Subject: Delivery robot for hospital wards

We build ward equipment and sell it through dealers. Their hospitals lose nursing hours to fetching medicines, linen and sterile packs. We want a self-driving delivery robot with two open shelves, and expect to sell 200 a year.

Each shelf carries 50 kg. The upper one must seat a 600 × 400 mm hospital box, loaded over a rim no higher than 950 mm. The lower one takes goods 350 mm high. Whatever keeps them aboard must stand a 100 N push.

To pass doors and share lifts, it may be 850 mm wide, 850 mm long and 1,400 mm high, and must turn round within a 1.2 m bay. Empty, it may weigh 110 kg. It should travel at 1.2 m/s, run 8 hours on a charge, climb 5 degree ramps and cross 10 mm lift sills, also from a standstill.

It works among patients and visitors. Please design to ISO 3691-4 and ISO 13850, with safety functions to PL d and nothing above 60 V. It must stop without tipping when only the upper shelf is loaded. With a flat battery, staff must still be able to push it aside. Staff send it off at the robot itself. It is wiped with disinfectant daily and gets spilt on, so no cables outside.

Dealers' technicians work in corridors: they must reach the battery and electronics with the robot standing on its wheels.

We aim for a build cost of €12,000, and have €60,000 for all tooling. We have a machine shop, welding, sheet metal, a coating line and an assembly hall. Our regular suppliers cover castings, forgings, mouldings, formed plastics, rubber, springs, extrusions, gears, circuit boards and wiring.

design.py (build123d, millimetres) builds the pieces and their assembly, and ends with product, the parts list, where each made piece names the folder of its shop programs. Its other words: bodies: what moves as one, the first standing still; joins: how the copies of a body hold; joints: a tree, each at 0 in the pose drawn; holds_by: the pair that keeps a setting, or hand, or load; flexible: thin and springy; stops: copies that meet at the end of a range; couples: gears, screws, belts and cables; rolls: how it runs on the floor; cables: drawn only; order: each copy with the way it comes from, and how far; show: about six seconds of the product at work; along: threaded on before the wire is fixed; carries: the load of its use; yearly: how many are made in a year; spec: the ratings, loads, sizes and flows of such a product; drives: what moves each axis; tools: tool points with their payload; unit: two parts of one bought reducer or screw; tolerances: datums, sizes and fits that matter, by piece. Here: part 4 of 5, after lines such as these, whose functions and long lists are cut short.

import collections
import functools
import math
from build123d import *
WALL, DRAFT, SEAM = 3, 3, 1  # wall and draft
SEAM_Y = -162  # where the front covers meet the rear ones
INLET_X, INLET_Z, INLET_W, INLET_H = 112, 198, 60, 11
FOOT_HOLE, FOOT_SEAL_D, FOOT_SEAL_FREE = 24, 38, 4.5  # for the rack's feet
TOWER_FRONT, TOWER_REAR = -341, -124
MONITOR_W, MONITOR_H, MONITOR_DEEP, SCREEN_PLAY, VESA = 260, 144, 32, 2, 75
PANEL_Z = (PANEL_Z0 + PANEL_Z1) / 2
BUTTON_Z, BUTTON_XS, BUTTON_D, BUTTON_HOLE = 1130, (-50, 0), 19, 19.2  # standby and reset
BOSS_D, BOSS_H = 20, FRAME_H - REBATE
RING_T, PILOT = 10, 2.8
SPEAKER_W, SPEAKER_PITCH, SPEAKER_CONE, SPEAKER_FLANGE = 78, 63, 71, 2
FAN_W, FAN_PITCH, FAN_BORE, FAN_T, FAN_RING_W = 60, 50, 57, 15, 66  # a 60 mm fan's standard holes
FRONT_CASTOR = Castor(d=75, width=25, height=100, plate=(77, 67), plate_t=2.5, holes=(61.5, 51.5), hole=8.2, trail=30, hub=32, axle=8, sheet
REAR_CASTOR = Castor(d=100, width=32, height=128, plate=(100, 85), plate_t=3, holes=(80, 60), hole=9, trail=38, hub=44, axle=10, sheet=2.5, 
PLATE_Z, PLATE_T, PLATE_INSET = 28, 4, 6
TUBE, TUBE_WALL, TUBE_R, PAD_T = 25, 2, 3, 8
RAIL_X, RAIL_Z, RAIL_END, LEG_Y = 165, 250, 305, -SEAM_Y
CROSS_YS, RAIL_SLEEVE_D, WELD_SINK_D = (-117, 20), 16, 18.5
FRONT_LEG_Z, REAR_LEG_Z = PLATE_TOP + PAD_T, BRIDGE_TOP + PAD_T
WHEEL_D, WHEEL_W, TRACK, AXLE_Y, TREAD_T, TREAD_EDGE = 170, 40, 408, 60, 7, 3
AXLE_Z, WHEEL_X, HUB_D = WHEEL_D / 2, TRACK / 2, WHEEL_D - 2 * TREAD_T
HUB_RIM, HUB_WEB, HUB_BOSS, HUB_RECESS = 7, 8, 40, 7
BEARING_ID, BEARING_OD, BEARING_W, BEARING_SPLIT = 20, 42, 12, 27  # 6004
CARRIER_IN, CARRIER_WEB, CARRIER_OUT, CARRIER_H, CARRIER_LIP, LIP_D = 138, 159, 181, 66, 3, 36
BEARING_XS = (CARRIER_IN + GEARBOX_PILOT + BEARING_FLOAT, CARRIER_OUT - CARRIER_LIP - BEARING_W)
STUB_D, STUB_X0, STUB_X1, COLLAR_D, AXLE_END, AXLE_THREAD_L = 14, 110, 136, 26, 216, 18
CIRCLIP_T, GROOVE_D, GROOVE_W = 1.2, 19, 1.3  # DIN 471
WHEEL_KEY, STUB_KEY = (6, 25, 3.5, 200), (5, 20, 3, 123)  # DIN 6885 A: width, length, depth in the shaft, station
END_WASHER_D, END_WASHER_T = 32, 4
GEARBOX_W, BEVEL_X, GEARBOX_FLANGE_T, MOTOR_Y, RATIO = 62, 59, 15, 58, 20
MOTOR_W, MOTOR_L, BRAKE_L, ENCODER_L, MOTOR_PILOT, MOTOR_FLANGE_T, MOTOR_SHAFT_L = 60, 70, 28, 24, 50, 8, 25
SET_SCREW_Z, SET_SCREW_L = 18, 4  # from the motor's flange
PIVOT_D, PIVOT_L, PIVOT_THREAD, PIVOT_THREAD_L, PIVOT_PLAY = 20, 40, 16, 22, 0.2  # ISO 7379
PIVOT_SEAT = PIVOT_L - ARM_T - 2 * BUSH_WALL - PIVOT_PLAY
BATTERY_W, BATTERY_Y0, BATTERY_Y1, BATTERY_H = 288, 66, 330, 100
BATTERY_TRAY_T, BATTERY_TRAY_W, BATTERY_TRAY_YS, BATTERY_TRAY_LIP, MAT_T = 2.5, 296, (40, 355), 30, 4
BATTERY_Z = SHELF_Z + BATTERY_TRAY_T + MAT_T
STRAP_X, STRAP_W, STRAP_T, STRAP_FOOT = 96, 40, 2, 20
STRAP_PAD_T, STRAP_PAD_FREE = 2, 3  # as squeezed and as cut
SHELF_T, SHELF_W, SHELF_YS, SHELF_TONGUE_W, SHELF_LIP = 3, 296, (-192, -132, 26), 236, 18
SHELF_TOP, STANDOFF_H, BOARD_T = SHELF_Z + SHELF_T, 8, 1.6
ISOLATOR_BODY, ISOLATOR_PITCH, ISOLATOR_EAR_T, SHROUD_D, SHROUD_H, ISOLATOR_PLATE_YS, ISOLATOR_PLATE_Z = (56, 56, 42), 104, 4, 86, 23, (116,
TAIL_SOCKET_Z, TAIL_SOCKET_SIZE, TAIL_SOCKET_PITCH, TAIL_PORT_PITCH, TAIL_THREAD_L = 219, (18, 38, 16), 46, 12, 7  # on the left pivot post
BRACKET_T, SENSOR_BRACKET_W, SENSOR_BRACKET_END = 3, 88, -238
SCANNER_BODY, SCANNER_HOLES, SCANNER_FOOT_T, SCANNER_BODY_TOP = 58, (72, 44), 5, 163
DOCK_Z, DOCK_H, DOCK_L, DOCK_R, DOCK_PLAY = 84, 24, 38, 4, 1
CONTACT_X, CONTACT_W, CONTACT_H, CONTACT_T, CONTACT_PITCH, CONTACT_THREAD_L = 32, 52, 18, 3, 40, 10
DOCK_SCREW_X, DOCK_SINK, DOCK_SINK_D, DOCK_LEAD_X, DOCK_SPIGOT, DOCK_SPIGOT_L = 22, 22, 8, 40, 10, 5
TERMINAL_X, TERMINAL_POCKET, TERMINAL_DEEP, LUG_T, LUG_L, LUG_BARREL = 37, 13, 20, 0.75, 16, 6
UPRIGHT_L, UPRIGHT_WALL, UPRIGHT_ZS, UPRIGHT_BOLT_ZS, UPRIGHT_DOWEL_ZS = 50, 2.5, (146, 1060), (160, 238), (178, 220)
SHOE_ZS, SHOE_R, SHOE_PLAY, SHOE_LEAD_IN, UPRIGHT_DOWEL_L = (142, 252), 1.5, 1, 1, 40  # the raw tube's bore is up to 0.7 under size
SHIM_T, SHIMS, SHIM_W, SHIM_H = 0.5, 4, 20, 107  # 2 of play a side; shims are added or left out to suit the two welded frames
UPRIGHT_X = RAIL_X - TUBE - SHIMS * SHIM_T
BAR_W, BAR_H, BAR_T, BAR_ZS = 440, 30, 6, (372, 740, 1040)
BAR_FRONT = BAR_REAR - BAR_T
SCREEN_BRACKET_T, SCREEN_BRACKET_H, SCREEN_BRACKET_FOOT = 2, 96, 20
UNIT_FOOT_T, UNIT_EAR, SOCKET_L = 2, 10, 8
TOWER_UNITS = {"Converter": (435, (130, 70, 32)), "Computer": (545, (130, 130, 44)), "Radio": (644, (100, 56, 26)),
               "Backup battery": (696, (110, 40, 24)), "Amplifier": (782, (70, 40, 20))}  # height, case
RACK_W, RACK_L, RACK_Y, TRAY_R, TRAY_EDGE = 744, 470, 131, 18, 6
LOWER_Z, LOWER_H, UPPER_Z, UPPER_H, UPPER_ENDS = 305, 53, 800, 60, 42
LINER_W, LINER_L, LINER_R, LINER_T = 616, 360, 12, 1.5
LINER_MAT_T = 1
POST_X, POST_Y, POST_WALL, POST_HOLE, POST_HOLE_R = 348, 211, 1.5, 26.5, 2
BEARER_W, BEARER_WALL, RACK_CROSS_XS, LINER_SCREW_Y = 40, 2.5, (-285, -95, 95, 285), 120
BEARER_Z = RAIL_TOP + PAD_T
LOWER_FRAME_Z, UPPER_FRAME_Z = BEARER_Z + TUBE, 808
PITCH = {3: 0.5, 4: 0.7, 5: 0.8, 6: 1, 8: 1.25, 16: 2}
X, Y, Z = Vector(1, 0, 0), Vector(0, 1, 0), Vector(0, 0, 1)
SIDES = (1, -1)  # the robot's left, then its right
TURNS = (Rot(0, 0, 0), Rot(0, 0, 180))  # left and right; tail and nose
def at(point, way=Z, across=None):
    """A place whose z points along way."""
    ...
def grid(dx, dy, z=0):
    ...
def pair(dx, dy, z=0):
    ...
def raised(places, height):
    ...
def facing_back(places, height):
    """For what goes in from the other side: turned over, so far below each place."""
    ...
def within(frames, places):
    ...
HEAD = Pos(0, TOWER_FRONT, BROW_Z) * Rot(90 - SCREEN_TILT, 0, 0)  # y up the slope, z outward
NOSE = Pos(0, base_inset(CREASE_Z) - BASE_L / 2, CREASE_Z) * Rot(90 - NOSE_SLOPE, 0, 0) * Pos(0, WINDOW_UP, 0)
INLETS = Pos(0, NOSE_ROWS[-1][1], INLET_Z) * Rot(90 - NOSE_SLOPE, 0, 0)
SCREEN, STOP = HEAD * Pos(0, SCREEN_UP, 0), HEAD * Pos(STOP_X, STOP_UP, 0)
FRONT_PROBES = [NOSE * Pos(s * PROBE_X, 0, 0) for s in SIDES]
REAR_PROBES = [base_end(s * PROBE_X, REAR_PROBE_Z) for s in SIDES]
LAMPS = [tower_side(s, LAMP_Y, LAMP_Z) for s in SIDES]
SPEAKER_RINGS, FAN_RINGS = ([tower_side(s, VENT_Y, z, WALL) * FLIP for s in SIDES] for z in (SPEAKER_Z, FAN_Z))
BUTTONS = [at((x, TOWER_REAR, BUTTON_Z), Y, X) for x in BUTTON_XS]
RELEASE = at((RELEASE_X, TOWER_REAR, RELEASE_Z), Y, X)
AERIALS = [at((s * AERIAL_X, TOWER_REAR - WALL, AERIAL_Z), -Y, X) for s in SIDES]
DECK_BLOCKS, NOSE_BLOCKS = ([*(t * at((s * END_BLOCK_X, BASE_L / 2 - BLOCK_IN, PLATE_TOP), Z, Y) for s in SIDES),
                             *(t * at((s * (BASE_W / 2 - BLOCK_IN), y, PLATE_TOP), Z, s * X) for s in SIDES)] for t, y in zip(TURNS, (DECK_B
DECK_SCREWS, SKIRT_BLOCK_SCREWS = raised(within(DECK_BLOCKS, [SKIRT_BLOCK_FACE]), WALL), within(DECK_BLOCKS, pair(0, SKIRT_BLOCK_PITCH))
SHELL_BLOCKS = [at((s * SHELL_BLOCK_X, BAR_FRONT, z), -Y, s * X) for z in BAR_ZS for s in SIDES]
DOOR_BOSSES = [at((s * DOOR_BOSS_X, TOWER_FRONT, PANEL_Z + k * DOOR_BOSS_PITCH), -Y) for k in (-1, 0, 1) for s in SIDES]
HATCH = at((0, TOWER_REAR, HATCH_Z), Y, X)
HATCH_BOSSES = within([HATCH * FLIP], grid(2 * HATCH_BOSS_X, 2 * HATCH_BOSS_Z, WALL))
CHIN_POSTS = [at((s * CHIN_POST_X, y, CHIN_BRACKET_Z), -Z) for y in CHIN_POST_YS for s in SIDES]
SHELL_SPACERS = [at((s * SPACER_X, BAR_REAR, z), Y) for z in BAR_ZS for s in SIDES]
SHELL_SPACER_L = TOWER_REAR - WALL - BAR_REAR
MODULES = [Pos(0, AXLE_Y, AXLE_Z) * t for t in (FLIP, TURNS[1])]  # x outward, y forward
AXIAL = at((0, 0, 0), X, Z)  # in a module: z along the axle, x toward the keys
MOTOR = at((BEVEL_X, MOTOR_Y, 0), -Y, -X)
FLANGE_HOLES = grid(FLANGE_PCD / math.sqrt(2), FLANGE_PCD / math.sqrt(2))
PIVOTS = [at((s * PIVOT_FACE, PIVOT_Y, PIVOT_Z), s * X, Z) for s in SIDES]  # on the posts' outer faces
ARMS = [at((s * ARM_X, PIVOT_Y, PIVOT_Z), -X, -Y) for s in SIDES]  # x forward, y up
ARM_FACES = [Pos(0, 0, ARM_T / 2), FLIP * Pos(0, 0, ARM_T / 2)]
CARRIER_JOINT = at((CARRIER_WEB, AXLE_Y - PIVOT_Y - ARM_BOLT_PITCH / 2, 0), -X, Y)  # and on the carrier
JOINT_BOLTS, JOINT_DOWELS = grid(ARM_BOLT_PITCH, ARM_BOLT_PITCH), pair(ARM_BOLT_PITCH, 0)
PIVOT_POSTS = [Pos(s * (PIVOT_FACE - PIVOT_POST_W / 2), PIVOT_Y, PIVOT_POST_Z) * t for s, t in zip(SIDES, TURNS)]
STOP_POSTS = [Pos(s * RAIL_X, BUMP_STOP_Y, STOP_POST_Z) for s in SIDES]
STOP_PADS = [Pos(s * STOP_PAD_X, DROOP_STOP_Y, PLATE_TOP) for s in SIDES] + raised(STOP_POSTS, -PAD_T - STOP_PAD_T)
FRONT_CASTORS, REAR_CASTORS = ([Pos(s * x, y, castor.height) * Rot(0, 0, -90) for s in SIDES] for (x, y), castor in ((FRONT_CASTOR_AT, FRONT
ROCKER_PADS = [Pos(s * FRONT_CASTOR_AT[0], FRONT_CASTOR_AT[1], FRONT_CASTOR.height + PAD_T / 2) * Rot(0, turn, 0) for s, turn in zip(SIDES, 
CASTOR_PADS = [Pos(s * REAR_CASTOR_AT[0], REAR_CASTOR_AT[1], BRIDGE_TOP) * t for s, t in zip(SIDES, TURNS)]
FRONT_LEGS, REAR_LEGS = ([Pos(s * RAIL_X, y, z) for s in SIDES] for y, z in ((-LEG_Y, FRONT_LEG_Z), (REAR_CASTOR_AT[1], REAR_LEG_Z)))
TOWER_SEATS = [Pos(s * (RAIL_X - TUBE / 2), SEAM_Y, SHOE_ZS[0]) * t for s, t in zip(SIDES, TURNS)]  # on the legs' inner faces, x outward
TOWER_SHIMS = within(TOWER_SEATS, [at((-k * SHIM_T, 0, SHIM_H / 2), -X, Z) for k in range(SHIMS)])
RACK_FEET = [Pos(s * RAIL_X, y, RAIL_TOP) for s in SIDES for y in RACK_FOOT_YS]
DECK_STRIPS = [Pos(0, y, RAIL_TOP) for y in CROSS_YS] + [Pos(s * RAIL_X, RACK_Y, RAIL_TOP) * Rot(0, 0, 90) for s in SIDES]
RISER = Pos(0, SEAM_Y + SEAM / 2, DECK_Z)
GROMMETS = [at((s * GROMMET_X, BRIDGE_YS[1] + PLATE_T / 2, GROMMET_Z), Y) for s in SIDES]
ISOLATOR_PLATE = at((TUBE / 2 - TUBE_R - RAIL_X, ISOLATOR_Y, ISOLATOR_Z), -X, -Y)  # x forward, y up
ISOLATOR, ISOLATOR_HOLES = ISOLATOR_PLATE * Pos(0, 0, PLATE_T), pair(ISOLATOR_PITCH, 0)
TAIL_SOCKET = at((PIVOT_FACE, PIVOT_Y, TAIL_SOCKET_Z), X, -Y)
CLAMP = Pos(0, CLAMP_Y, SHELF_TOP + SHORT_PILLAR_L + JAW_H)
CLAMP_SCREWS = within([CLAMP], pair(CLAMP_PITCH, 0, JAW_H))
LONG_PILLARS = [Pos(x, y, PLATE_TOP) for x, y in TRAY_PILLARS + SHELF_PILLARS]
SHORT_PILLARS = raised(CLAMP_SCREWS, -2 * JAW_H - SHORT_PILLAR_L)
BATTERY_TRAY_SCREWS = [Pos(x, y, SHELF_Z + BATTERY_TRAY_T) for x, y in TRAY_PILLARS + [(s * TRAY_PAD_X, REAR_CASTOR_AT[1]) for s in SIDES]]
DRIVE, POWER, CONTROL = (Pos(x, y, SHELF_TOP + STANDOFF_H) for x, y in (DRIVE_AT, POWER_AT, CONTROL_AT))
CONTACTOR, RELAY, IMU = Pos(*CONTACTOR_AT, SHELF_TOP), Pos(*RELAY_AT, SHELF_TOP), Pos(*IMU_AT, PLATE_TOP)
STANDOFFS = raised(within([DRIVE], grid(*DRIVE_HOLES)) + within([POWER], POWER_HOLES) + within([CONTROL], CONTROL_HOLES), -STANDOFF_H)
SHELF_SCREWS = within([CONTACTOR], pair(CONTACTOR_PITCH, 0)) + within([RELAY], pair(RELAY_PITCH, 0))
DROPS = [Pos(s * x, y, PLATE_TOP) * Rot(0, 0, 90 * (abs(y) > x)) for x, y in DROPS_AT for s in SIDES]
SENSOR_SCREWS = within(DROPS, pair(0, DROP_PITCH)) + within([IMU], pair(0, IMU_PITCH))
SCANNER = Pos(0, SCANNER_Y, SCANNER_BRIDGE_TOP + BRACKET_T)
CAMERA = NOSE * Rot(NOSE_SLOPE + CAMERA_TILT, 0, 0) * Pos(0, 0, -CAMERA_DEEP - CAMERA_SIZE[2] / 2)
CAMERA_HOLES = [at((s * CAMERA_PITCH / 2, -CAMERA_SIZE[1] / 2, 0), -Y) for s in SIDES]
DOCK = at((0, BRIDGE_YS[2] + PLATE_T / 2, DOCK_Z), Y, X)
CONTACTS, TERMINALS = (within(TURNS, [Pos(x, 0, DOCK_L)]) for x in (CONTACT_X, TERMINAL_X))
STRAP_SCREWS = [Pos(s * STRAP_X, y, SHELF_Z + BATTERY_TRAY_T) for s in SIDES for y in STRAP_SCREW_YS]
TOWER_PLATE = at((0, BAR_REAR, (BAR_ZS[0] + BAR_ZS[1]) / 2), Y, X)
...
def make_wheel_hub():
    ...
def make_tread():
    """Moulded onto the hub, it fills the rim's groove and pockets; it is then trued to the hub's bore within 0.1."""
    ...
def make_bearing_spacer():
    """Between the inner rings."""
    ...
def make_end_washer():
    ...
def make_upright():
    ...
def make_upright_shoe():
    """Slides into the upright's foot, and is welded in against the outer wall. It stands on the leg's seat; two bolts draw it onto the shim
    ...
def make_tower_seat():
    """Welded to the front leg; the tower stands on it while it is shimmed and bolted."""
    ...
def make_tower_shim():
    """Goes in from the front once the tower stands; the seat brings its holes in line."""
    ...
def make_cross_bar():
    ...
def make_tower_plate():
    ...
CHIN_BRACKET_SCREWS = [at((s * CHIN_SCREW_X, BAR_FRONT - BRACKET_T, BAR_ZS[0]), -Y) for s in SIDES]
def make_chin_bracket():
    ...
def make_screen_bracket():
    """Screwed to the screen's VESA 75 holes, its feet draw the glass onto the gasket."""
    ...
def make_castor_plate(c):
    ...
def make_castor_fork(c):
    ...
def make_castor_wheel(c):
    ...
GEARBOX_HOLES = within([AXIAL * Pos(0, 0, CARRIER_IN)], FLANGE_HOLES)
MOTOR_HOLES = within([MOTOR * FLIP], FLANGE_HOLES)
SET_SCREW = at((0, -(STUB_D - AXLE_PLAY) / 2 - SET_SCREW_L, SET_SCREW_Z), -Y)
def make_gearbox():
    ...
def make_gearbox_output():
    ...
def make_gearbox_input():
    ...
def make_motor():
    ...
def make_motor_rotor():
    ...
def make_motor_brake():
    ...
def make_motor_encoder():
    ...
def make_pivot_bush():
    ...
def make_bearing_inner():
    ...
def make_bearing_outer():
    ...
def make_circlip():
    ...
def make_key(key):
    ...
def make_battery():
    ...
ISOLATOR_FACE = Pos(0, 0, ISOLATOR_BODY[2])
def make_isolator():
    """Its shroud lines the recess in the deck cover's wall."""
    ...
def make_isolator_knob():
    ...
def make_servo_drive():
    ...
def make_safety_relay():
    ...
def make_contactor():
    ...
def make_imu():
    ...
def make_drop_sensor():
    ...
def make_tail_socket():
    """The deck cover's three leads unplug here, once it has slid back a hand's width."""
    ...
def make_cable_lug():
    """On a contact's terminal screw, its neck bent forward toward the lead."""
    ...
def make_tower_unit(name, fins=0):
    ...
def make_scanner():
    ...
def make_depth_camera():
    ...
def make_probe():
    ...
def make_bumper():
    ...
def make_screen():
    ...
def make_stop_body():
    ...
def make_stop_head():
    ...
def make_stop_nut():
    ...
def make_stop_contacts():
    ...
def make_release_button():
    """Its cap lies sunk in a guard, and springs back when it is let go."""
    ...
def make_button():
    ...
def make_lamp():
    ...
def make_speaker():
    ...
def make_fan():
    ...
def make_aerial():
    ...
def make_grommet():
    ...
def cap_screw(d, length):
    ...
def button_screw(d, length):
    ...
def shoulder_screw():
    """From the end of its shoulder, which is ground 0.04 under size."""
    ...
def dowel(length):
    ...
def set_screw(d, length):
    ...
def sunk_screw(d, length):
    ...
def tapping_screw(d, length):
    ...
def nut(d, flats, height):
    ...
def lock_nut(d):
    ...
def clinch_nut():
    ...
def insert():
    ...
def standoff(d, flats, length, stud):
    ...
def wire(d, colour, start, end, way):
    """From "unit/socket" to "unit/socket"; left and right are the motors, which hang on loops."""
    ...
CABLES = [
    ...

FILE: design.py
    wire(3, "grey", "probe/2", "control/probe 2", "y-308 x44 y-212 z188 x108 y x z"),
    wire(3, "grey", "probe/3", "tail/probe 3 in", "x184 y304 x213 y280 z y-160 x y"),
    wire(3, "grey", "probe/4", "tail/probe 4 in", "x-152 z x180 y300 x210 y-160 x y"),
    wire(3, "grey", "tail/probe 3 out", "control/probe 3", "y x z"),
    wire(3, "grey", "tail/probe 4 out", "control/probe 4", "y x z"),
    wire(3, "grey", "drop/1", "control/drop 1", "z128 y x156 z184 x z"),
    wire(3, "grey", "drop/2", "control/drop 2", "z128 y-216 z184 x108 y x z"),
    wire(3, "grey", "drop/3", "control/drop 3", "z88 x108 y320 z124 x196 z176 x148 y x z"),
    wire(3, "grey", "drop/4", "control/drop 4", "z68 x-68 y320 z108 x33 z84 y144 z136 y32 z180 x y z"),
    wire(3, "grey", "drop/5", "control/drop 5", "z152 y z184 x z"),
    wire(3, "grey", "drop/6", "control/drop 6", "z188 y-116 x-4 y x z"),
    wire(4, "black", "converter/fan 1", "fan/1", "x112 y-132 x156 z y x"),
    wire(4, "black", "converter/fan 2", "fan/2", "z504 y-132 x z y"),
    wire(4, "grey", "amplifier/speaker 1", "speaker/1", "x112 z y x"),
    wire(4, "grey", "amplifier/speaker 2", "speaker/2", "x56 z820 x-120 z y x"),
    wire(3, "black", "radio/aerial 1", "aerial/1", "x56 y-132 x z1116 y-152 z"),
    wire(3, "black", "radio/aerial 2", "aerial/2", "x64 z752 y z x"),
]

# ---------------------------------------------------------------- the robot

def placed(places, piece):
    return [p * piece for p in places]


def along_x(length, y, z):
    return at((-length / 2, y, z), X, Y)


def along_y(x, rear, z):
    return at((x, rear, z), -Y, X)


AXLES, MOTORS = within(MODULES, [AXIAL]), within(MODULES, [MOTOR])
BEARINGS = within(AXLES, [Pos(0, 0, x) for x in BEARING_XS])
HUB_FACE = WHEEL_X + WHEEL_W / 2 - HUB_RECESS
BRIDGE_BOLTS = BRIDGE_FOOT_HOLES + SCANNER_FOOT_HOLES
CARRIER_JOINTS = within(MODULES, [CARRIER_JOINT])
ARM_DOWEL_L = 30
UPRIGHT_BOLTS = [at((s * (RAIL_X - TUBE / 2 + TUBE_WALL), SEAM_Y, z), s * X) for s in SIDES for z in UPRIGHT_BOLT_ZS]
SPEAKERS, FANS = raised(SPEAKER_RINGS, RING_T), raised(FAN_RINGS, RING_T)
BLOCKS, BOSSES = NOSE_BLOCKS + SHELL_BLOCKS, DOOR_BOSSES + HATCH_BOSSES
FRAME_ZS = (LOWER_FRAME_Z, UPPER_FRAME_Z)
WELLS = [RACK * Pos(0, 0, z + TUBE + WALL) for z in FRAME_ZS]
LINERS = raised(WELLS, LINER_MAT_T)
UPPER, GUARDS = RACK * Pos(0, 0, UPPER_Z), RACK * Pos(0, 0, LOWER_FRAME_Z + TUBE)
PILLAR_SCREWS = facing_back(LONG_PILLARS, PLATE_T) + facing_back(SHORT_PILLARS, SHELF_T) + BATTERY_TRAY_SCREWS + raised(LONG_PILLARS[2:], LONG_PILLAR_L + SHELF_T)
HERE = [Pos(0, 0, 0)]

if __name__ == "__main__":
    assembly = Compound(children=[
        *placed(HERE, make_base_plate()),  # Base plate
        *placed(HERE, make_castor_bridge()),  # Castor bridge
        *placed(HERE, make_scanner_bridge()),  # Scanner bridge
        *placed(facing_back(BRIDGE_BOLTS, 2 * PLATE_T), button_screw(6, 16)),  # Bridge screw
        *placed(BRIDGE_BOLTS, lock_nut(6)),  # Bridge nut
        *placed(GROMMETS, make_grommet()),  # Grommet
        *placed(CASTOR_PADS, make_castor_pad()),  # Castor pad
        *placed(REAR_CASTORS, make_castor_plate(REAR_CASTOR)),  # Rear castor plate
        *placed(REAR_CASTORS, make_castor_fork(REAR_CASTOR)),  # Rear castor fork
        *placed(REAR_CASTORS, make_castor_wheel(REAR_CASTOR)),  # Rear castor wheel
        *placed(facing_back(REAR_CASTOR_HOLES, REAR_CASTOR.plate_t), cap_screw(8, 16)),  # Rear castor bolt
        *placed(STOP_PADS, make_stop_pad()),  # Stop pad
        *placed(DECK_BLOCKS, make_skirt_block()),  # Skirt block
        *placed(facing_back(SKIRT_BLOCK_SCREWS, PLATE_T), button_screw(4, 12)),  # Block screw

        *placed(ARMS, make_rocker_arm()),  # Rocker arm
        *placed(within(ARMS, ARM_FACES), make_pivot_bush()),  # Pivot bush
        *placed(raised(PIVOTS, -PIVOT_SEAT), shoulder_screw()),  # Pivot screw
        *placed(within(CARRIER_JOINTS, JOINT_BOLTS), cap_screw(8, 45)),  # Arm bolt
        *placed(raised(within(CARRIER_JOINTS, JOINT_DOWELS), -CARRIER_WEB_T - ARM_DOWEL_L / 2), dowel(ARM_DOWEL_L)),  # Arm dowel
        *placed(ROCKER_PADS, make_rocker_pad()),  # Rocker pad
        *placed(within(ARMS, ARM_PAD_HOLES), cap_screw(8, 30)),  # Pad bolt
        *placed(FRONT_CASTORS, make_castor_plate(FRONT_CASTOR)),  # Castor plate
        *placed(FRONT_CASTORS, make_castor_fork(FRONT_CASTOR)),  # Castor fork
        *placed(FRONT_CASTORS, make_castor_wheel(FRONT_CASTOR)),  # Castor wheel
        *placed(facing_back(within(FRONT_CASTORS, grid(*FRONT_CASTOR.holes)), FRONT_CASTOR.plate_t), cap_screw(8, 10)),  # Castor bolt
        *placed(MODULES, make_carrier()),  # Carrier
        *placed(BEARINGS, make_bearing_outer()),  # Bearing outer ring
        *placed(BEARINGS, make_bearing_inner()),  # Bearing inner ring
        *placed(raised(AXLES, BEARING_XS[0] + BEARING_W), make_bearing_spacer()),  # Bearing spacer
        *placed(AXLES, make_axle()),  # Axle
        *placed(raised(AXLES, BEARING_XS[0] - CIRCLIP_T), make_circlip()),  # Circlip
        *placed(within(AXLES, [key_place(STUB_KEY, STUB_D)]), make_key(STUB_KEY)),  # Gearbox key
        *placed(within(AXLES, [key_place(WHEEL_KEY, BEARING_ID)]), make_key(WHEEL_KEY)),  # Wheel key
        *placed(raised(AXLES, WHEEL_X), make_wheel_hub()),  # Wheel hub
        *placed(raised(AXLES, WHEEL_X), make_tread()),  # Tread
        *placed(raised(AXLES, HUB_FACE), make_end_washer()),  # End washer
        *placed(raised(AXLES, HUB_FACE + END_WASHER_T), button_screw(8, 20)),  # Axle screw
        *placed(MODULES, make_gearbox()),  # Gearbox
        *placed(AXLES, make_gearbox_output()),  # Gearbox output
        *placed(MOTORS, make_gearbox_input()),  # Gearbox input
        *placed(within(AXLES, raised(FLANGE_HOLES, CARRIER_OUT)), cap_screw(6, 55)),  # Gearbox screw
        *placed(MOTORS, make_motor()),  # Motor
        *placed(MOTORS, make_motor_rotor()),  # Motor rotor
        *placed(MOTORS, make_motor_brake()),  # Motor brake
        *placed(MOTORS, make_motor_encoder()),  # Motor encoder
        *placed(raised(within(MODULES, MOTOR_HOLES), MOTOR_FLANGE_T), cap_screw(4, 16)),  # Motor screw
        *placed(within(MOTORS, [SET_SCREW]), set_screw(4, SET_SCREW_L)),  # Set screw

        *placed([along_y(s * RAIL_X, RAIL_END, RAIL_Z + TUBE / 2) for s in SIDES], make_deck_rail()),  # Deck rail
        *placed([along_x(DECK_CROSS_L, y, RAIL_Z + TUBE / 2) for y in CROSS_YS], make_deck_cross_tube()),  # Deck cross tube
        *placed([leg * turn for leg, turn in zip(FRONT_LEGS, TURNS)], make_front_leg()),  # Front leg
        *placed(REAR_LEGS, make_rear_leg()),  # Rear leg
        *placed(PIVOT_POSTS, make_pivot_post()),  # Pivot post
        *placed(STOP_POSTS, make_stop_post()),  # Stop post
        *placed(TOWER_SEATS, make_tower_seat()),  # Tower seat
        *placed(DECK_STRIPS, make_deck_strip()),  # Deck strip
        *placed([ISOLATOR_PLATE], make_isolator_plate()),  # Isolator plate
        *placed(raised(FRONT_LEGS + STOP_POSTS, -PAD_T), make_weld_pad()),  # Weld pad
        *placed(raised(RACK_FEET, -TUBE), make_rail_sleeve()),  # Rail sleeve
        *placed(facing_back(FRONT_LEGS, FRONT_LEG_Z - PLATE_Z), button_screw(8, 20)),  # Leg screw

        *placed(LONG_PILLARS, make_long_pillar()),  # Long pillar
        *placed(SHORT_PILLARS, make_short_pillar()),  # Short pillar
        *placed(PILLAR_SCREWS, button_screw(5, 10)),  # Pillar screw
        *placed(within([CLAMP], [Rot(-90, 0, 0), Rot(90, 0, 0)]), make_clamp_jaw()),  # Clamp jaw
        *placed(CLAMP_SCREWS, cap_screw(5, 25)),  # Clamp screw
        *placed([ISOLATOR], make_isolator()),  # Isolator
        *placed([ISOLATOR * ISOLATOR_FACE], make_isolator_knob()),  # Isolator knob
        *placed(raised(within([ISOLATOR], ISOLATOR_HOLES), ISOLATOR_EAR_T), cap_screw(4, 8)),  # Isolator screw
        *placed([TAIL_SOCKET], make_tail_socket()),  # Tail socket
        *placed(within([TAIL_SOCKET], pair(0, TAIL_SOCKET_PITCH, UNIT_FOOT_T)), cap_screw(3, 6)),  # Socket screw
        *placed(HERE, make_battery_tray()),  # Battery tray
        *placed([Pos(0, BATTERY_Y, BATTERY_Z - MAT_T)], make_battery_mat()),  # Battery mat
        *placed([Pos(0, BATTERY_Y, BATTERY_Z)], make_battery()),  # Battery
        *placed([Pos(s * STRAP_X, BATTERY_Y, BATTERY_Z - MAT_T) for s in SIDES], make_battery_strap()),  # Battery strap
        *placed([Pos(s * STRAP_X, BATTERY_Y, BATTERY_Z + BATTERY_H + STRAP_PAD_T - STRAP_PAD_FREE) for s in SIDES], make_strap_pad()),  # Strap pad
        *placed(raised(STRAP_SCREWS, STRAP_T), cap_screw(4, 8)),  # Strap screw
        *placed(HERE, make_electronics_shelf()),  # Electronics shelf
        *placed(facing_back(STRAP_SCREWS, BATTERY_TRAY_T) + facing_back(SHELF_SCREWS, SHELF_T), clinch_nut()),  # Clinch nut
        *placed(STANDOFFS, standoff(3, 5.5, STANDOFF_H, 6)),  # Board standoff
        *placed([DRIVE], make_servo_drive()),  # Servo drive
        *placed([POWER], make_power_board()),  # Power board
        *placed([CONTROL], make_controller_board()),  # Controller board
        *placed(raised(STANDOFFS[:4], STANDOFF_H + UNIT_FOOT_T) + raised(STANDOFFS[4:], STANDOFF_H + BOARD_T), cap_screw(3, 6)),  # Board screw
        *placed([CONTACTOR], make_contactor()),  # Contactor
        *placed([RELAY], make_safety_relay()),  # Safety relay
        *placed(raised(SHELF_SCREWS, UNIT_FOOT_T), cap_screw(4, 8)),  # Relay screw
        *placed([IMU], make_imu()),  # Inertial sensor
        *placed(DROPS, make_drop_sensor()),  # Drop sensor
        *placed(raised(SENSOR_SCREWS, UNIT_FOOT_T), cap_screw(3, 6)),  # Sensor screw
        *placed(HERE, make_sensor_bracket()),  # Sensor bracket
        *placed([CAMERA], make_depth_camera()),  # Depth camera
        *placed(raised(within([CAMERA], CAMERA_HOLES), BRACKET_T), cap_screw(3, 6)),  # Camera screw
        *placed([SCANNER], make_scanner()),  # Laser scanner
        *placed(within([SCANNER], grid(*SCANNER_HOLES, SCANNER_FOOT_T)), cap_screw(4, 12)),  # Scanner screw
        *placed([DOCK], make_charging_block()),  # Charging block
        *placed(within([DOCK], pair(2 * DOCK_SCREW_X, 0, DOCK_L - DOCK_SINK)), cap_screw(4, 20)),  # Charging block screw
        *placed(within([DOCK], CONTACTS), make_charging_contact()),  # Charging contact
        *placed(within(within([DOCK], CONTACTS), pair(CONTACT_PITCH, 0, CONTACT_T)), sunk_screw(3, 10)),  # Contact screw
        *placed(raised(within([DOCK], TERMINALS), CONTACT_T), sunk_screw(3, 8)),  # Terminal screw
        *placed(facing_back(within([DOCK], TERMINALS), 0), make_cable_lug()),  # Cable lug
        *placed(facing_back(within([DOCK], TERMINALS), LUG_T), nut(3, 5.5, 2.4)),  # Terminal nut

        *placed([Pos(s * UPRIGHT_X, SEAM_Y, UPRIGHT_ZS[0]) * turn for s, turn in zip(SIDES, TURNS)], make_upright()),  # Upright
        *placed([at((0, BAR_FRONT, z), Y, X) for z in BAR_ZS], make_cross_bar()),  # Cross bar
        *placed([Pos(s * (UPRIGHT_X + SHOE_PLAY / 2), SEAM_Y, SHOE_ZS[0]) * turn for s, turn in zip(SIDES, TURNS)], make_upright_shoe()),  # Upright shoe
        *placed(TOWER_SHIMS, make_tower_shim()),  # Tower shim
        *placed([at((s * (RAIL_X + TUBE / 2), SEAM_Y, z), -s * X) for s in SIDES for z in UPRIGHT_DOWEL_ZS], dowel(UPRIGHT_DOWEL_L)),  # Upright dowel
        *placed(UPRIGHT_BOLTS, cap_screw(8, 25)),  # Upright bolt
        *placed([TOWER_PLATE], make_tower_plate()),  # Tower plate
        *placed(within([TOWER_PLATE], raised(TOWER_PLATE_HOLES, SHELF_T)) + CHIN_BRACKET_SCREWS, cap_screw(4, 8)),  # Bar screw
        *placed([UNITS["Converter"]], make_tower_unit("Converter", 9)),  # Converter
        *placed([UNITS["Computer"]], make_tower_unit("Computer", 13)),  # Computer
        *placed([UNITS["Radio"]], make_tower_unit("Radio")),  # Radio
        *placed([UNITS["Backup battery"]], make_tower_unit("Backup battery")),  # Backup battery
        *placed([UNITS["Amplifier"]], make_tower_unit("Amplifier")),  # Amplifier
        *placed(raised(UNIT_SCREWS, UNIT_FOOT_T), cap_screw(3, 6)),  # Unit screw
        *placed(HERE, make_chin_bracket()),  # Chin bracket
        *placed(SHELL_SPACERS, standoff(4, 7, SHELL_SPACER_L, 8)),  # Shell standoff

        *placed(HERE, make_nose_cover()),  # Nose cover
        *placed(HERE, make_deck_cover()),  # Deck cover
        *placed(within([RISER], TURNS), make_riser_lip()),  # Riser lip
        *placed(within([INLETS], pair(2 * INLET_X, 0)), make_inlet_filter()),  # Inlet filter
        *placed(HERE, make_chin()),  # Chin
        *placed(HERE, make_front_shell()),  # Front shell
        *placed(HERE, make_rear_shell()),  # Rear shell
        *placed(HERE, make_tower_seal()),  # Tower seal
        *placed(HERE, make_deck_seal()),  # Deck seal
        *placed([Pos(0, SEAL_Y, 0) * turn * Pos(0, -SEAL_Y, 0) for turn in TURNS], make_base_seal()),  # Base seal
        *placed(HERE, make_panel_frame()),  # Panel frame
        *placed([at((0, TOWER_FRONT - BOSS_H, PANEL_Z), -Y, X)], make_front_panel()),  # Front panel
        *placed([HATCH], make_hatch()),  # Hatch
        *placed(BLOCKS, make_cover_block()),  # Cover block
        *placed(BOSSES, make_boss()),  # Boss
        *placed(CHIN_POSTS, make_chin_post()),  # Chin post
        *placed(facing_back(BLOCKS + BOSSES + CHIN_POSTS, 0), insert()),  # Insert
        *placed(facing_back(NOSE_BLOCKS, PLATE_T) + facing_back(SHELL_BLOCKS, BAR_T), button_screw(4, 12)),  # Cover screw
        *placed(DECK_SCREWS, button_screw(4, 10)),  # Deck screw
        *placed(facing_back(DOOR_BOSSES, WALL) + facing_back(CHIN_POSTS, BRACKET_T) + raised(SHELL_SPACERS, SHELL_SPACER_L + WALL), button_screw(4, 10)),  # Shell screw
        *placed(facing_back(HATCH_BOSSES, 2 * WALL), button_screw(4, 12)),  # Hatch screw
        *placed(TURNS, make_bumper()),  # Bumper
        *placed([NOSE], make_sensor_window()),  # Sensor window
        *placed(FRONT_PROBES + REAR_PROBES, make_probe()),  # Ultrasonic probe
        *placed([SCREEN], make_screen_gasket()),  # Screen gasket
        *placed([SCREEN], make_screen()),  # Screen
        *placed([SCREEN], make_screen_bracket()),  # Screen bracket
        *placed(within([SCREEN], facing_back(grid(VESA, VESA), MONITOR_DEEP + SCREEN_BRACKET_T)), cap_screw(4, 8)),  # Screen screw
        *placed([STOP], make_stop_body()),  # Stop button body
        *placed([STOP], make_stop_head()),  # Stop button head
        *placed(facing_back([STOP], WALL), make_stop_nut()),  # Stop button nut
        *placed([STOP], make_stop_contacts()),  # Stop button contacts
        *placed(LAMPS, make_lamp()),  # Indicator lamp
        *placed(SPEAKER_RINGS, make_speaker_ring()),  # Speaker ring
        *placed(SPEAKERS, make_speaker()),  # Loudspeaker
        *placed(within(SPEAKERS, grid(SPEAKER_PITCH, SPEAKER_PITCH, SPEAKER_FLANGE)), tapping_screw(3.5, 9.5)),  # Speaker screw
        *placed(FAN_RINGS, make_fan_ring()),  # Fan ring
        *placed(FANS, make_fan()),  # Fan
        *placed(within(FANS, grid(FAN_PITCH, FAN_PITCH, FAN_T)), tapping_screw(3.5, 22)),  # Fan screw
        *placed(BUTTONS, make_button()),  # Push button
        *placed(facing_back(BUTTONS, WALL), nut(BUTTON_D, 22, 3)),  # Push button nut
        *placed([RELEASE], make_release_button()),  # Release button
        *placed(facing_back([RELEASE], WALL), make_stop_nut()),  # Release button nut
        *placed([RELEASE], make_stop_contacts()),  # Release button contacts
        *placed(AERIALS, make_aerial()),  # Aerial

        *placed([along_y(s * RAIL_X, RACK_Y + BEARER_L / 2, BEARER_Z) for s in SIDES], make_bearer()),  # Bearer
        *placed([along_x(RACK_BEAM_L, RACK_Y + s * POST_Y, LOWER_FRAME_Z + TUBE / 2) for s in SIDES], make_lower_beam()),  # Lower beam
        *placed([along_x(RACK_BEAM_L, RACK_Y + s * POST_Y, UPPER_FRAME_Z + TUBE / 2) for s in SIDES], make_upper_beam()),  # Upper beam
        *placed([along_y(x, RACK_Y + RACK_CROSS_L / 2, z + TUBE / 2) for z in FRAME_ZS for x in RACK_CROSS_XS], make_rack_cross_tube()),  # Rack cross tube
        *placed([along_y(s * POST_X, RACK_Y + RACK_CROSS_L / 2, LOWER_FRAME_Z + TUBE / 2) for s in SIDES], make_rack_end_tube()),  # Rack end tube
        *placed(within(WELLS, raised(LINER_HOLES, -WALL)), make_liner_nut()),  # Liner nut
        *placed(RACK_FEET, make_rack_foot()),  # Rack foot
        *placed(raised(RACK_FEET, PAD_T - FOOT_SEAL_FREE), make_foot_seal()),  # Foot seal
        *placed(raised(RACK_FEET, PAD_T + BEARER_WALL), cap_screw(8, 25)),  # Bearer bolt
        *placed(within([RACK], raised(POSTS, POST_Z)), make_post()),  # Post
        *placed(within([RACK], raised(POSTS, POST_Z - PAD_T)), make_post_foot()),  # Post foot
        *placed(within([RACK], facing_back(raised(POSTS, POST_Z), PAD_T + POST_WALL)), cap_screw(8, 12)),  # Post bolt
        *placed(raised(within([UPPER], TRAY_SCREWS), -WALL), make_tray_boss()),  # Tray boss
        *placed([RACK * Pos(0, 0, LOWER_Z)], make_lower_tray()),  # Lower tray
        *placed([UPPER], make_upper_tray()),  # Upper tray
        *placed(within([UPPER], TRAY_SCREWS), button_screw(4, 8)),  # Tray screw
        *placed(WELLS, make_liner_mat()),  # Liner mat
        *placed(LINERS, make_tray_liner()),  # Tray liner

        *placed(within(LINERS, raised(LINER_HOLES, LINER_T)), button_screw(4, 12)),  # Liner screw
        *placed(within([GUARDS], pair(0, 2 * POST_Y)), make_long_guard()),  # Long guard
        *placed([p * Rot(0, 0, 90) for p in within([GUARDS], pair(2 * POST_X, 0))], make_short_guard()),  # Short guard
        *placed(within([GUARDS], STANCHIONS), make_stanchion()),  # Stanchion
        *placed(facing_back(within([GUARDS], GUARD_LEGS + STANCHIONS), POST_WALL), button_screw(5, 10)),  # Guard screw
    ])


def made(name, material, finish):
    return {name: {"folder": name.lower().replace(" ", "_"), "material": material, "finish": finish}}


def bought(name, sold_as, material, finish, grams, *threads):
    return {name: {"bought": sold_as, "material": material, "finish": finish, "grams": grams, **({"threads": list(threads)} if threads else {})}}


def standard(sold_as, *names):
    return {name: {"bought": sold_as, "finish": "stainless steel"} for name in names}


def thread(place, d, depth, male=False, pitch=None):
    """A thread down from a place."""
    return {"male": male, "d": d, "pitch": pitch or PITCH[d], "from": list(place.position), "to": list((place * Pos(0, 0, -depth)).position)}


def copies(name, *numbers):
    """copies("Post", 4): all four; copies("Post", 2, 3): from the second to the third."""
    first, last = numbers if len(numbers) == 2 else (1, numbers[0])
    return [f"{name}-{k}" for k in range(first, last + 1)]


def share(name, each, k):
    """The copies that belong to the k-th module, corner or side."""
    return copies(name, (k - 1) * each + 1, k * each)


def put(names, way=None, travel=40):
    step = {"put": [names] if isinstance(names, str) else names}
    return step if way is None else {**step, "from": list(way), "travel": travel}


def group(name, *steps):
    return {"group": name, "steps": list(steps)}


def outward(place):
    return Plane(place).z_dir


def joined(how, first, others):
    return [[other, first, how] for other in others]


WHITE, SILVER, BLACK = "#f1f1ee plastic", "#9d9ea1 paint", "black paint"
STEEL, STAINLESS, ALUMINIUM, SHEET_ALUMINIUM = "mild steel S235", "stainless steel 304", "aluminium 6061-T6", "aluminium 5052-H32"
CASTOR = "swivel castor, top plate 77 x 67, 75 x 25 polyurethane, 75 kg"
LARGE_CASTOR = "swivel castor, top plate 100 x 85, 100 x 32 polyurethane, 150 kg"
GEARBOX = "right-angle planetary gearbox 20:1, size 60, hollow output 14, 40 N m"
SERVO = "brushless servo motor 48 V 200 W, 0.64 N m, 3000 rpm, with 24 V 0.5 N m spring brake and 2500-line encoder"
STOP_BUTTON = "emergency stop button 22 mm, 36 mm low head, twist release, 3 NC"
PUSH_BUTTON = "stainless push button for a 19 mm hole, short body, momentary, 2 A"
RELEASE_BUTTON = "push button 22 mm with full guard, momentary, 2 NO and 1 NC, 24 V 2 A"
ISOLATOR_SWITCH = "battery isolator switch 60 V 63 A, 2-pole, with a shroud for recessed mounting"
HANDS = ((1, "left", X), (2, "right", -X))
# Each castor: its corner, the body that it hangs from, the first words of its pieces' names, its number, its place and its sizes
CORNERS = [*[(f"rear {hand}", "frame", "Rear castor", k, REAR_CASTORS[k - 1], REAR_CASTOR) for k, hand, out in HANDS],
           *[(f"front {hand}", f"{hand} carrier", "Castor", k, FRONT_CASTORS[k - 1], FRONT_CASTOR) for k, hand, out in HANDS]]


def castor(name, k):
    return [put([f"{name} plate-{k}", f"{name} fork-{k}", f"{name} wheel-{k}"], -Z, 130),
            *[{"put": [bolt], "path": [[0, 0, -18], [20 * SIDES[n % 2], 0, 0], [0, 0, -110]]} for n, bolt in enumerate(share(f"{name} bolt", 4, k))]]


def rocker(k, hand, out):
    """The bearings are pressed onto the axle by their inner rings, and slide into the carrier with it."""
    up = outward(MODULES[k - 1])
    return [group(f"{hand} axle", put(f"Axle-{k}"),
                  put([f"Bearing outer ring-{2 * k}", f"Bearing inner ring-{2 * k}"], -out, 75),
                  put(f"Bearing spacer-{k}", -out, 60),
                  put([f"Bearing outer ring-{2 * k - 1}", f"Bearing inner ring-{2 * k - 1}"], -out, 50),
                  put(f"Circlip-{k}", -out)),
            group(f"{hand} arm", put(f"Rocker arm-{k}"), put(f"Pivot bush-{2 * k - 1}", -X, 20), put(f"Pivot bush-{2 * k}", X, 20),
                  put(f"Rocker pad-{k}", -Z), put(share("Pad bolt", 2, k), Z), *castor("Castor", k)),
            group(f"{hand} rocker", put(f"Carrier-{k}"), put(share("Arm dowel", 2, k), out, 20), put(f"@{hand} arm", out, 120), put(share("Arm bolt", 4, k), -out, 50),
                  put(f"@{hand} axle", -out, 100),
                  put([f"Gearbox key-{k}", f"Wheel key-{k}"], up),
                  put([f"Gearbox-{k}", f"Gearbox output-{k}", f"Gearbox input-{k}"], -out),
                  put(share("Gearbox screw", 4, k), out, 110),
                  put([f"Motor-{k}", f"Motor rotor-{k}", f"Motor brake-{k}", f"Motor encoder-{k}"], -Y, 120),
                  put(share("Motor screw", 4, k), -Y, 140),
                  put(f"Set screw-{k}", up),
                  put(f"@{hand} wheel", out, 60),
                  put(f"End washer-{k}", out),
                  put(f"Axle screw-{k}", out))]


def with_inserts(piece, first, last, first_insert, way):
    return [put(copies(piece, first, last), *way), put(copies("Insert", first_insert, first_insert + last - first), way[0], 15)]


# Tower frame and deck frame are paired in the weld shop: the tower is stood on its seats, shimmed, plumbed and bolted, the four dowel holes are drilled and reamed
# through leg, upright and shoe in one pass, and frames and shims are numbered alike. Seats, shim faces and dowel holes are masked for coating.
# Screws that go into metal without a lock nut take medium threadlocker.
# Service, with the robot on the floor: the hatch opens on the computers and the backup battery. The rack lifts off whole after its lower liner and four bolts.
# The rear shell follows after six screws and its plugs, and frees the deck's lip. After four screws in its skirt the deck cover slides back, is unplugged at the tail socket,
# and comes off boards, fuses and wheels; the battery lifts out by its handles after two straps. Scanner and camera lie behind front shell, chin and nose cover.
ORDER = [
    *[group(f"{hand} wheel", put(f"Wheel hub-{k}"), {"put": [f"Tread-{k}"], "in_place": "poured"}) for k, hand, out in HANDS],  # the melt is injected round the hub
    *[step for hand in HANDS for step in rocker(*hand)],
    group("rear bridge", put("Castor bridge-1"), put(copies("Grommet", 2), Y, 15)),
    group("deck frame", put(copies("Deck rail", 2)), put(copies("Rail sleeve", 4), Z), put(copies("Deck cross tube", 2), Z),
          put(copies("Front leg", 2) + copies("Rear leg", 2) + copies("Pivot post", 2) + copies("Stop post", 2), -Z),
          put(copies("Weld pad", 4) + copies("Castor pad", 2), -Z), put("Isolator plate-1", -X), *[put(f"Tower seat-{k}", -out) for k, hand, out in HANDS],
          put(copies("Stop pad", 3, 4), -Z), put(copies("Deck strip", 4), Z),
          put(["Isolator-1", "Isolator knob-1"], -X), put(copies("Isolator screw", 2), -X, 80), put("Tail socket-1", X), put(copies("Socket screw", 2), X)),
    group("tower frame", put(copies("Upright", 2)), put(copies("Upright shoe", 2), -Z, 120), put(copies("Cross bar", 3), -Y)),
    group("camera", put("Sensor bracket-1"), put("Depth camera-1", Z), put(copies("Camera screw", 2), outward(CAMERA * CAMERA_HOLES[0]), 15)),
    group("battery tray", put("Battery tray-1"), put(copies("Clinch nut", 4), -Z, 10)),
    *[group(f"strap {k}", put(f"Battery strap-{k}"), put(f"Strap pad-{k}", -Z, 120)) for k in (1, 2)],
    *[group(f"contact {k}", put(f"Charging contact-{k}"), put(f"Terminal screw-{k}", Y, 15), put(f"Cable lug-{k}", -Y, 15),
            {"put": [f"Terminal nut-{k}"], "path": [[0, -4.8, 0], [-10 * SIDES[k - 1], 0, 0]]}) for k in (1, 2)],
    group("electronics", put("Electronics shelf-1"), put(copies("Clinch nut", 5, 8), -Z, 10),
          put(copies("Board standoff", 12), Z, 15), put("Contactor-1", Z), put("Safety relay-1", Z), put(copies("Relay screw", 4), Z, 60),
          put(copies("Short pillar", 2), Z), put(copies("Pillar screw", 7, 8), -Z, 15)),
    group("computers", put("Tower plate-1"), put([f"{name}-1" for name in TOWER_UNITS], Y), put(copies("Unit screw", len(UNIT_SCREWS)), Y, 60)),
    group("nose", put("Nose cover-1"), *with_inserts("Cover block", 1, 4, 1, (-Z, 40)), put("Sensor window-1", -outward(NOSE), 20),
          put("Riser lip-2", Z, 20), put(copies("Ultrasonic probe", 2), outward(NOSE), 25), put("Bumper-2", -Y, 200)),
    group("deck", put("Deck cover-1"), put("Riser lip-1", Z, 20), put(copies("Base seal", 2), -Y, 20),
          put(copies("Ultrasonic probe", 3, 4), outward(REAR_PROBES[0]), 25), put("Bumper-1", Y, 200)),
    group("chin", put("Chin-1"), *with_inserts("Chin post", 1, 4, 21, (Z, 40)), put("Chin bracket-1", Z), put(copies("Shell screw", 7, 10), Z, 15)),
    group("door", put("Panel frame-1"), put("Front panel-1", -Y), *with_inserts("Boss", 1, 6, 11, (Y, 30))),
    group("front", put("Front shell-1"), *with_inserts("Cover block", 5, 10, 5, (Y, 60)), put("@door", -Y), put(copies("Shell screw", 6), Y, 20),
          put("Screen gasket-1", outward(HEAD)), put("Screen-1", outward(HEAD), 60), put("Screen bracket-1", -outward(HEAD), 60), put(copies("Screen screw", 4), -outward(HEAD), 15),
          put(["Stop button body-1", "Stop button head-1"], outward(HEAD)), put("Stop button nut-1", -outward(HEAD), 20), put("Stop button contacts-1", -outward(HEAD), 20),
          *[step for k, (speaker, fan, lamp) in enumerate(zip(SPEAKERS, FANS, LAMPS), 1) for step in (
              put([f"Speaker ring-{k}", f"Fan ring-{k}"], outward(fan)), put([f"Loudspeaker-{k}", f"Fan-{k}"], outward(fan)),
              put(share("Speaker screw", 4, k) + share("Fan screw", 4, k), outward(fan), 50), put(f"Indicator lamp-{k}", outward(lamp), 20))]),
    *[group(f"hatch boss {k}", put(f"Boss-{k + 6}"), put(f"Insert-{k + 16}", Y, 15)) for k in range(1, 5)],
    group("back", put("Rear shell-1"), *[put(f"@hatch boss {k}", -Y) for k in range(1, 5)], put(copies("Aerial", 2), -Y),
          put([*copies("Push button", 2), "Release button-1"], Y), put([*copies("Push button nut", 2), "Release button nut-1"], -Y), put("Release button contacts-1", -Y),
          put("Tower seal-1", -Y, 20), put("Deck seal-1", -Z, 20)),
    *[group(f"liner {k}", put(f"Tray liner-{k}"), put(f"Liner mat-{k}", -Z, 20)) for k in (1, 2)],
    group("rack base", put(copies("Lower beam", 2)), put(copies("Rack cross tube", 4) + copies("Rack end tube", 2), Z), put(copies("Liner nut", 4), Z),
          put(copies("Bearer", 2), -Z), put(copies("Rack foot", 4), -Z), put(copies("Foot seal", 4), -Z, 15)),
    group("rack stand", put(copies("Upper beam", 2)), put(copies("Rack cross tube", 5, 8), Z), put(copies("Liner nut", 5, 8), Z), put(copies("Post", 4), -Z), put(copies("Post foot", 4), -Z),
          put(copies("Tray boss", 2), Y), put(copies("Tray boss", 3, 4), -Y)),
    *[group(f"guard {k}", put(f"Long guard-{k}"), put(f"Stanchion-{k}", -Z)) for k in (1, 2)],
    group("rack", put("@rack base"), put("Lower tray-1", Z, 60), put("@guard 1", Z), put("@guard 2", Z), put(copies("Short guard", 2), Z), put(copies("Guard screw", 10), -Z),
          put("@rack stand", Z, 80), put(copies("Post bolt", 4), -Z), put("Upper tray-1", Z, 60), put("@liner 2", Z, 80), put(copies("Liner screw", 5, 8), Z, 20),
          put(copies("Tray screw", 2), outward(TRAY_SCREWS[0]), 12), put(copies("Tray screw", 3, 4), outward(TRAY_SCREWS[2]), 12)),

    put("Base plate-1"),
    put(["Inertial sensor-1", *copies("Drop sensor", len(DROPS))], Z), put(copies("Sensor screw", len(SENSOR_SCREWS)), Z),
    put(copies("Stop pad", 2) + copies("Skirt block", 4), Z), put(copies("Block screw", 8), -Z, 20),
    put("@rear bridge", Z, 120), put("Scanner bridge-1", Z, 120), put(copies("Bridge screw", 8), -Z, 20), put(copies("Bridge nut", 8), Z, 110),
    put("@left rocker", Z, 250), put("@right rocker", Z, 250),
    put(copies("Long pillar", 6), Z, 120), put(copies("Pillar screw", 6), -Z, 15),
    put("@camera", Z), put("Laser scanner-1", Z), put(copies("Scanner screw", 4), Z, 100),
    put("@electronics", Z, 120), put(copies("Pillar screw", 13, 16), Z, 70),
    put(["Servo drive-1", "Power board-1", "Controller board-1"], Z, 100), put(copies("Board screw", 12), Z, 60),
    put("Clamp jaw-1", Z), put("Clamp jaw-2", Z), put(copies("Clamp screw", 2), Z),
    put("@deck frame", Z, 250), put(copies("Leg screw", 2), -Z, 25), *[put(f"Pivot screw-{k}", out, 80) for k, hand, out in HANDS],
    *[step for k in (1, 2) for step in castor("Rear castor", k)],
    put("@battery tray", Z, 150), put(copies("Pillar screw", 9, 12), Z, 150), put("Battery mat-1", Z, 150), put("Battery-1", Z, 150),
    put("@strap 1", Z, 150), put("@strap 2", Z, 150), put(copies("Strap screw", 4), Z, 150),
    put("@tower frame", Z, 200),
    *[put(shim, -Y) for shim in copies("Tower shim", 2 * SHIMS)],
    *[step for k, hand, out in HANDS for step in (put(share("Upright bolt", 2, k), out, 50), put(share("Upright dowel", 2, k), out, 50))],
    put("Charging block-1", Y, 50), put(copies("Charging block screw", 2), Y, 50), put("@contact 1", Y), put("@contact 2", Y), put(copies("Contact screw", 4), Y, 15),
    {"put": ["@nose"], "path": [[0, 0, 45], [0, -250, 0]]}, put(copies("Cover screw", 4), -Z, 20), put(copies("Inlet filter", 2), outward(INLETS), 15),
    put("@deck", Y, 600), *[put(f"Deck screw-{k}", outward(place), 15) for k, place in enumerate(DECK_SCREWS, 1)],
    put("@computers", Y, 70), put(copies("Bar screw", 4), Y, 60),
    put("@chin", -Y, 200), put(copies("Bar screw", 5, 6), -Y, 20),
    put("@front", -Y, 220), put(copies("Cover screw", 5, 10), Y), put(copies("Shell standoff", 6), Y),
    put("@back", Y, 70), put(copies("Shell screw", 11, 16), Y, 15), put("Hatch-1", Y), put(copies("Hatch screw", 4), Y, 15),
    put("@rack", Z, 40), *[{"put": names, "path": [[0, 0, 150], [0, 500, 0]]} for names in (copies("Bearer bolt", 4), ["@liner 1"], copies("Liner screw", 4))],
]

JOINS = [
    *[[f"Tread-{k}", f"Wheel hub-{k}", "overmould"] for k in (1, 2)],
    *[join for k in (1, 2) for join in joined("press", f"Carrier-{k}", share("Arm dowel", 2, k)) + joined("press", f"Axle-{k}", share("Bearing inner ring", 2, k))],
    *[join for k in (1, 2) for join in joined("press", f"Rocker arm-{k}", share("Pivot bush", 2, k)) + joined("press", f"Upright shoe-{k}", share("Upright dowel", 2, k))],
    *[[f"Circlip-{k}", f"Axle-{k}", "snap"] for k in (1, 2)],
    *joined("glue", "Base plate-1", copies("Stop pad", 2)), *[[f"Stop pad-{k}", f"Weld pad-{k}", "glue"] for k in (3, 4)], *joined("snap", "Castor bridge-1", copies("Grommet", 2)),
    *joined("press", "Battery tray-1", copies("Clinch nut", 4)), *joined("press", "Electronics shelf-1", copies("Clinch nut", 5, 8)),
    *[[f"Strap pad-{k}", f"Battery strap-{k}", "glue"] for k in (1, 2)],
    # MIG on the deck frame, TIG on the tower frame and the rack
    *[join for k in (1, 2) for join in joined("weld", f"Deck rail-{k}", [*copies("Deck cross tube", 2), f"Front leg-{k}", f"Rear leg-{k}", f"Pivot post-{k}", f"Stop post-{k}", *share("Rail sleeve", 2, k)])],
    *[join for k in (1, 2) for join in ([f"Castor pad-{k}", f"Rear leg-{k}", "weld"], [f"Weld pad-{k + 2}", f"Stop post-{k}", "weld"])],
    *[join for k in (1, 2) for join in joined("weld", f"Front leg-{k}", [f"Weld pad-{k}", f"Tower seat-{k}"])],
    *joined("weld", "Isolator plate-1", ["Deck rail-2", "Rear leg-2"]),
    *[join for k in (1, 2) for join in joined("weld", f"Upright-{k}", [*copies("Cross bar", 3), f"Upright shoe-{k}"])],
    *[join for k in (1, 2) for join in joined("weld", f"Lower beam-{k}", copies("Rack cross tube", 4) + copies("Rack end tube", 2) + copies("Bearer", 2))],
    *[join for k in (1, 2) for join in joined("weld", f"Bearer-{k}", share("Rack foot", 2, k)) + joined("weld", f"Long guard-{k}", [f"Stanchion-{k}"])],
    *[join for k, outer in enumerate((4, 1, 8, 5), 1) for join in joined("weld", f"Rack cross tube-{outer}", share("Liner nut", 2, k))],
    *[join for k in (1, 2) for join in joined("weld", f"Upper beam-{k}", [*copies("Rack cross tube", 5, 8), f"Post-{k}", f"Post-{k + 2}", *share("Tray boss", 2, k)])],
    *[[f"Post foot-{k}", f"Post-{k}", "weld"] for k in range(1, 5)],
    # ABS to ABS with methacrylate; edges, lamps, aerials, gasket, seals, strips and mats with acrylic adhesive tape
    *joined("glue", "Nose cover-1", [*copies("Cover block", 4), "Sensor window-1", "Bumper-2", "Riser lip-2"]), *joined("press", "Nose cover-1", copies("Inlet filter", 2)),
    *joined("glue", "Deck cover-1", [*copies("Base seal", 2), "Bumper-1", "Riser lip-1"]),
    *[[strip, under, "glue"] for strip, under in zip(copies("Deck strip", 4), copies("Deck cross tube", 2) + copies("Deck rail", 2))],
    *joined("snap", "Nose cover-1", copies("Ultrasonic probe", 2)), *joined("snap", "Deck cover-1", copies("Ultrasonic probe", 3, 4)),
    *joined("glue", "Front shell-1", [*copies("Cover block", 5, 10), *copies("Speaker ring", 2), *copies("Fan ring", 2), *copies("Indicator lamp", 2), "Screen gasket-1"]),
    *joined("glue", "Front panel-1", ["Panel frame-1", *copies("Boss", 6)]),
    *joined("glue", "Rear shell-1", copies("Boss", 7, 10) + copies("Aerial", 2) + ["Tower seal-1", "Deck seal-1"]),
    *[join for k in (1, 2) for join in joined("glue", f"Bearer-{k}", share("Foot seal", 2, k)) + joined("glue", f"Tray liner-{k}", [f"Liner mat-{k}"])],
    *joined("glue", "Chin-1", copies("Chin post", 4)),
    # The knurled inserts are melted in
    *[[insert_copy, holder, "press"] for insert_copy, holder in zip(copies("Insert", 24), copies("Cover block", 10) + copies("Boss", 10) + copies("Chin post", 4))],
]

product = {
    "name": "Hospital delivery robot",
    "yearly": 200,
    "pieces": {
        **made("Nose cover", "ABS", WHITE), **made("Deck cover", "ABS", WHITE), **made("Chin", "ABS", WHITE),
        **made("Front shell", "ABS", WHITE), **made("Rear shell", "ABS", WHITE), **made("Panel frame", "ABS", SILVER),
        **made("Front panel", "ABS", WHITE), **made("Hatch", "ABS", WHITE), **made("Sensor window", "PC", "black plastic"),
        **made("Cover block", "ABS", WHITE), **made("Boss", "ABS", WHITE), **made("Chin post", "ABS", WHITE),
        **made("Speaker ring", "ABS", "black plastic"), **made("Fan ring", "ABS", "black plastic"), **made("Screen gasket", "foam", "black rubber"),
        **made("Lower tray", "ABS", WHITE), **made("Upper tray", "ABS", WHITE), **made("Tray liner", STAINLESS, "stainless steel"),
        **made("Long guard", STAINLESS, "stainless steel"), **made("Short guard", STAINLESS, "stainless steel"),
        **made("Post", STAINLESS, "stainless steel"), **made("Post foot", STAINLESS, "stainless steel"), **made("Tray boss", STAINLESS, "stainless steel"),
        **made("Upper beam", STAINLESS, "stainless steel"), **made("Lower beam", STAINLESS, "stainless steel"),
        **made("Rack cross tube", STAINLESS, "stainless steel"), **made("Rack end tube", STAINLESS, "stainless steel"), **made("Bearer", STAINLESS, "stainless steel"),
        **made("Rack foot", STAINLESS, "stainless steel"), **made("Liner nut", STAINLESS, "stainless steel"), **made("Stanchion", STAINLESS, "stainless steel"),
        **made("Base plate", STEEL, BLACK), **made("Castor bridge", STEEL, BLACK), **made("Castor pad", STEEL, BLACK), **made("Rail sleeve", STEEL, BLACK),
        **made("Deck rail", STEEL, BLACK), **made("Deck cross tube", STEEL, BLACK), **made("Front leg", STEEL, BLACK), **made("Rear leg", STEEL, BLACK), **made("Weld pad", STEEL, BLACK),
        **made("Long pillar", ALUMINIUM, "aluminium"), **made("Short pillar", ALUMINIUM, "aluminium"), **made("Clamp jaw", "acetal (POM)", "black plastic"),
        **made("Battery tray", STEEL, "zinc steel"), **made("Battery strap", STEEL, "zinc steel"),
        **made("Battery mat", "rubber EPDM", "black rubber"), **made("Strap pad", "foam", "black rubber"),
        **made("Electronics shelf", SHEET_ALUMINIUM, "aluminium"), **made("Sensor bracket", SHEET_ALUMINIUM, "aluminium"),
        **made("Power board", "FR4", "green plastic"), **made("Controller board", "FR4", "green plastic"),
        **made("Charging block", "acetal (POM)", "black plastic"), **made("Charging contact", "copper", "nickel"),
        **made("Carrier", ALUMINIUM, "aluminium"), **made("Axle", "steel C45", "blackened steel"), **made("Wheel hub", ALUMINIUM, "aluminium"),
        **made("Tread", "TPU", "grey rubber"), **made("Bearing spacer", STEEL, "steel"), **made("End washer", STEEL, "zinc steel"),
        **made("Rocker arm", ALUMINIUM, "aluminium"), **made("Rocker pad", STEEL, "zinc steel"), **made("Pivot post", STEEL, BLACK), **made("Stop pad", "rubber NBR", "black rubber"),
        **made("Stop post", STEEL, BLACK), **made("Tower seat", STEEL, BLACK), **made("Tower shim", STAINLESS, "stainless steel"),
        **made("Deck strip", "ABS", WHITE), **made("Riser lip", "ABS", WHITE),
        **made("Scanner bridge", STEEL, BLACK), **made("Isolator plate", STEEL, BLACK), **made("Skirt block", ALUMINIUM, "aluminium"),
        **made("Foot seal", "foam", "black rubber"), **made("Liner mat", "silicone", "grey rubber"), **made("Upright shoe", ALUMINIUM, "aluminium"),
        **made("Upright", ALUMINIUM, "aluminium"), **made("Cross bar", ALUMINIUM, "aluminium"), **made("Tower plate", SHEET_ALUMINIUM, "aluminium"),
        **made("Chin bracket", SHEET_ALUMINIUM, "aluminium"), **made("Screen bracket", SHEET_ALUMINIUM, "aluminium"),

        **bought("Castor plate", CASTOR, "zinc steel", "zinc steel", 153), **bought("Castor fork", CASTOR, "zinc steel", "zinc steel", 194),
        **bought("Castor wheel", CASTOR, "polyurethane", "grey rubber", 87),
        **bought("Rear castor plate", LARGE_CASTOR, "zinc steel", "zinc steel", 295), **bought("Rear castor fork", LARGE_CASTOR, "zinc steel", "zinc steel", 304),
        **bought("Rear castor wheel", LARGE_CASTOR, "polyurethane", "grey rubber", 198),
        **bought("Gearbox", GEARBOX, "aluminium", "aluminium", 1250, *[thread(p, 6, GEARBOX_FLANGE_T) for p in GEARBOX_HOLES], *[thread(p, 4, 12) for p in MOTOR_HOLES]),
        **bought("Gearbox output", GEARBOX, "steel", "steel", 250), **bought("Gearbox input", GEARBOX, "steel", "steel", 100, thread(SET_SCREW * Pos(0, 0, 1), 4, SET_SCREW_L + 1)),
        **bought("Motor", SERVO, "aluminium", BLACK, 750), **bought("Motor rotor", SERVO, "steel", "steel", 280),
        **bought("Motor brake", SERVO, "steel", "zinc steel", 380), **bought("Motor encoder", SERVO, "PA6", "black plastic", 90),
        **bought("Pivot bush", "flanged composite bush 20 x 23 x 11.5, flange 30", "mild steel strip with sintered bronze and PTFE lining", "tin-plated steel", 12),
        **bought("Pivot screw", "shoulder screw 20 x 40, M16, ISO 7379, 12.9", "alloy steel 12.9", "blackened steel", 198, thread(Pos(0, 0, -4.8), PIVOT_THREAD, PIVOT_THREAD_L - 4.8, True)),
        "Bearing outer ring": {"bought": "BEARING 6004"}, "Bearing inner ring": {"bought": "BEARING 6004"},
        **bought("Circlip", "shaft circlip DIN 471 20 x 1.2, groove 19 x 1.3", "spring steel", "blackened steel", 1.3),
        **bought("Gearbox key", "parallel key DIN6885 A 5 x 5 x 20, steel C45", "steel C45", "bright steel", 3.7),
        **bought("Wheel key", "parallel key DIN6885 A 6 x 6 x 25, steel C45", "steel C45", "bright steel", 6.7),
        **bought("Battery", "lithium iron phosphate battery pack 48 V 30 Ah with BMS protection, fuse, thermistor and CAN", "steel", "#27508c paint", 15000),
        **bought("Isolator", ISOLATOR_SWITCH, "PA6", "black plastic", 220), **bought("Isolator knob", ISOLATOR_SWITCH, "PA6", "red plastic", 20),
        **bought("Servo drive", "dual servo drive 48 V, 2 x 10 A (30 A peak), CAN, with soft start, brake chopper, separate 24 V 6 W logic and encoder supply, "
                 "and two-channel SS1 and STO inputs with feedback, PL d", "aluminium", BLACK, 450),
        **bought("Contactor", "dc contactor 60 V 50 A, 2-pole, with mirror contact, coil 24 V 2 W", "PA6", "black plastic", 190),
        **bought("Safety relay", "configurable safety relay 24 V 2 W, PL d, with inputs for stop button, safety scanner, switch edges and feedback, "
                 "and pulse-tested two-channel outputs 2 A, instant and off-delayed", "PA6", "black plastic", 180),
        **bought("Inertial sensor", "inertial sensor 5 V 0.2 W", "aluminium", "orange paint", 25),
        **bought("Drop sensor", "time-of-flight drop sensor 5 V 0.2 W, 10 to 200 mm, 100 readings a second", "ABS", "black plastic", 12),
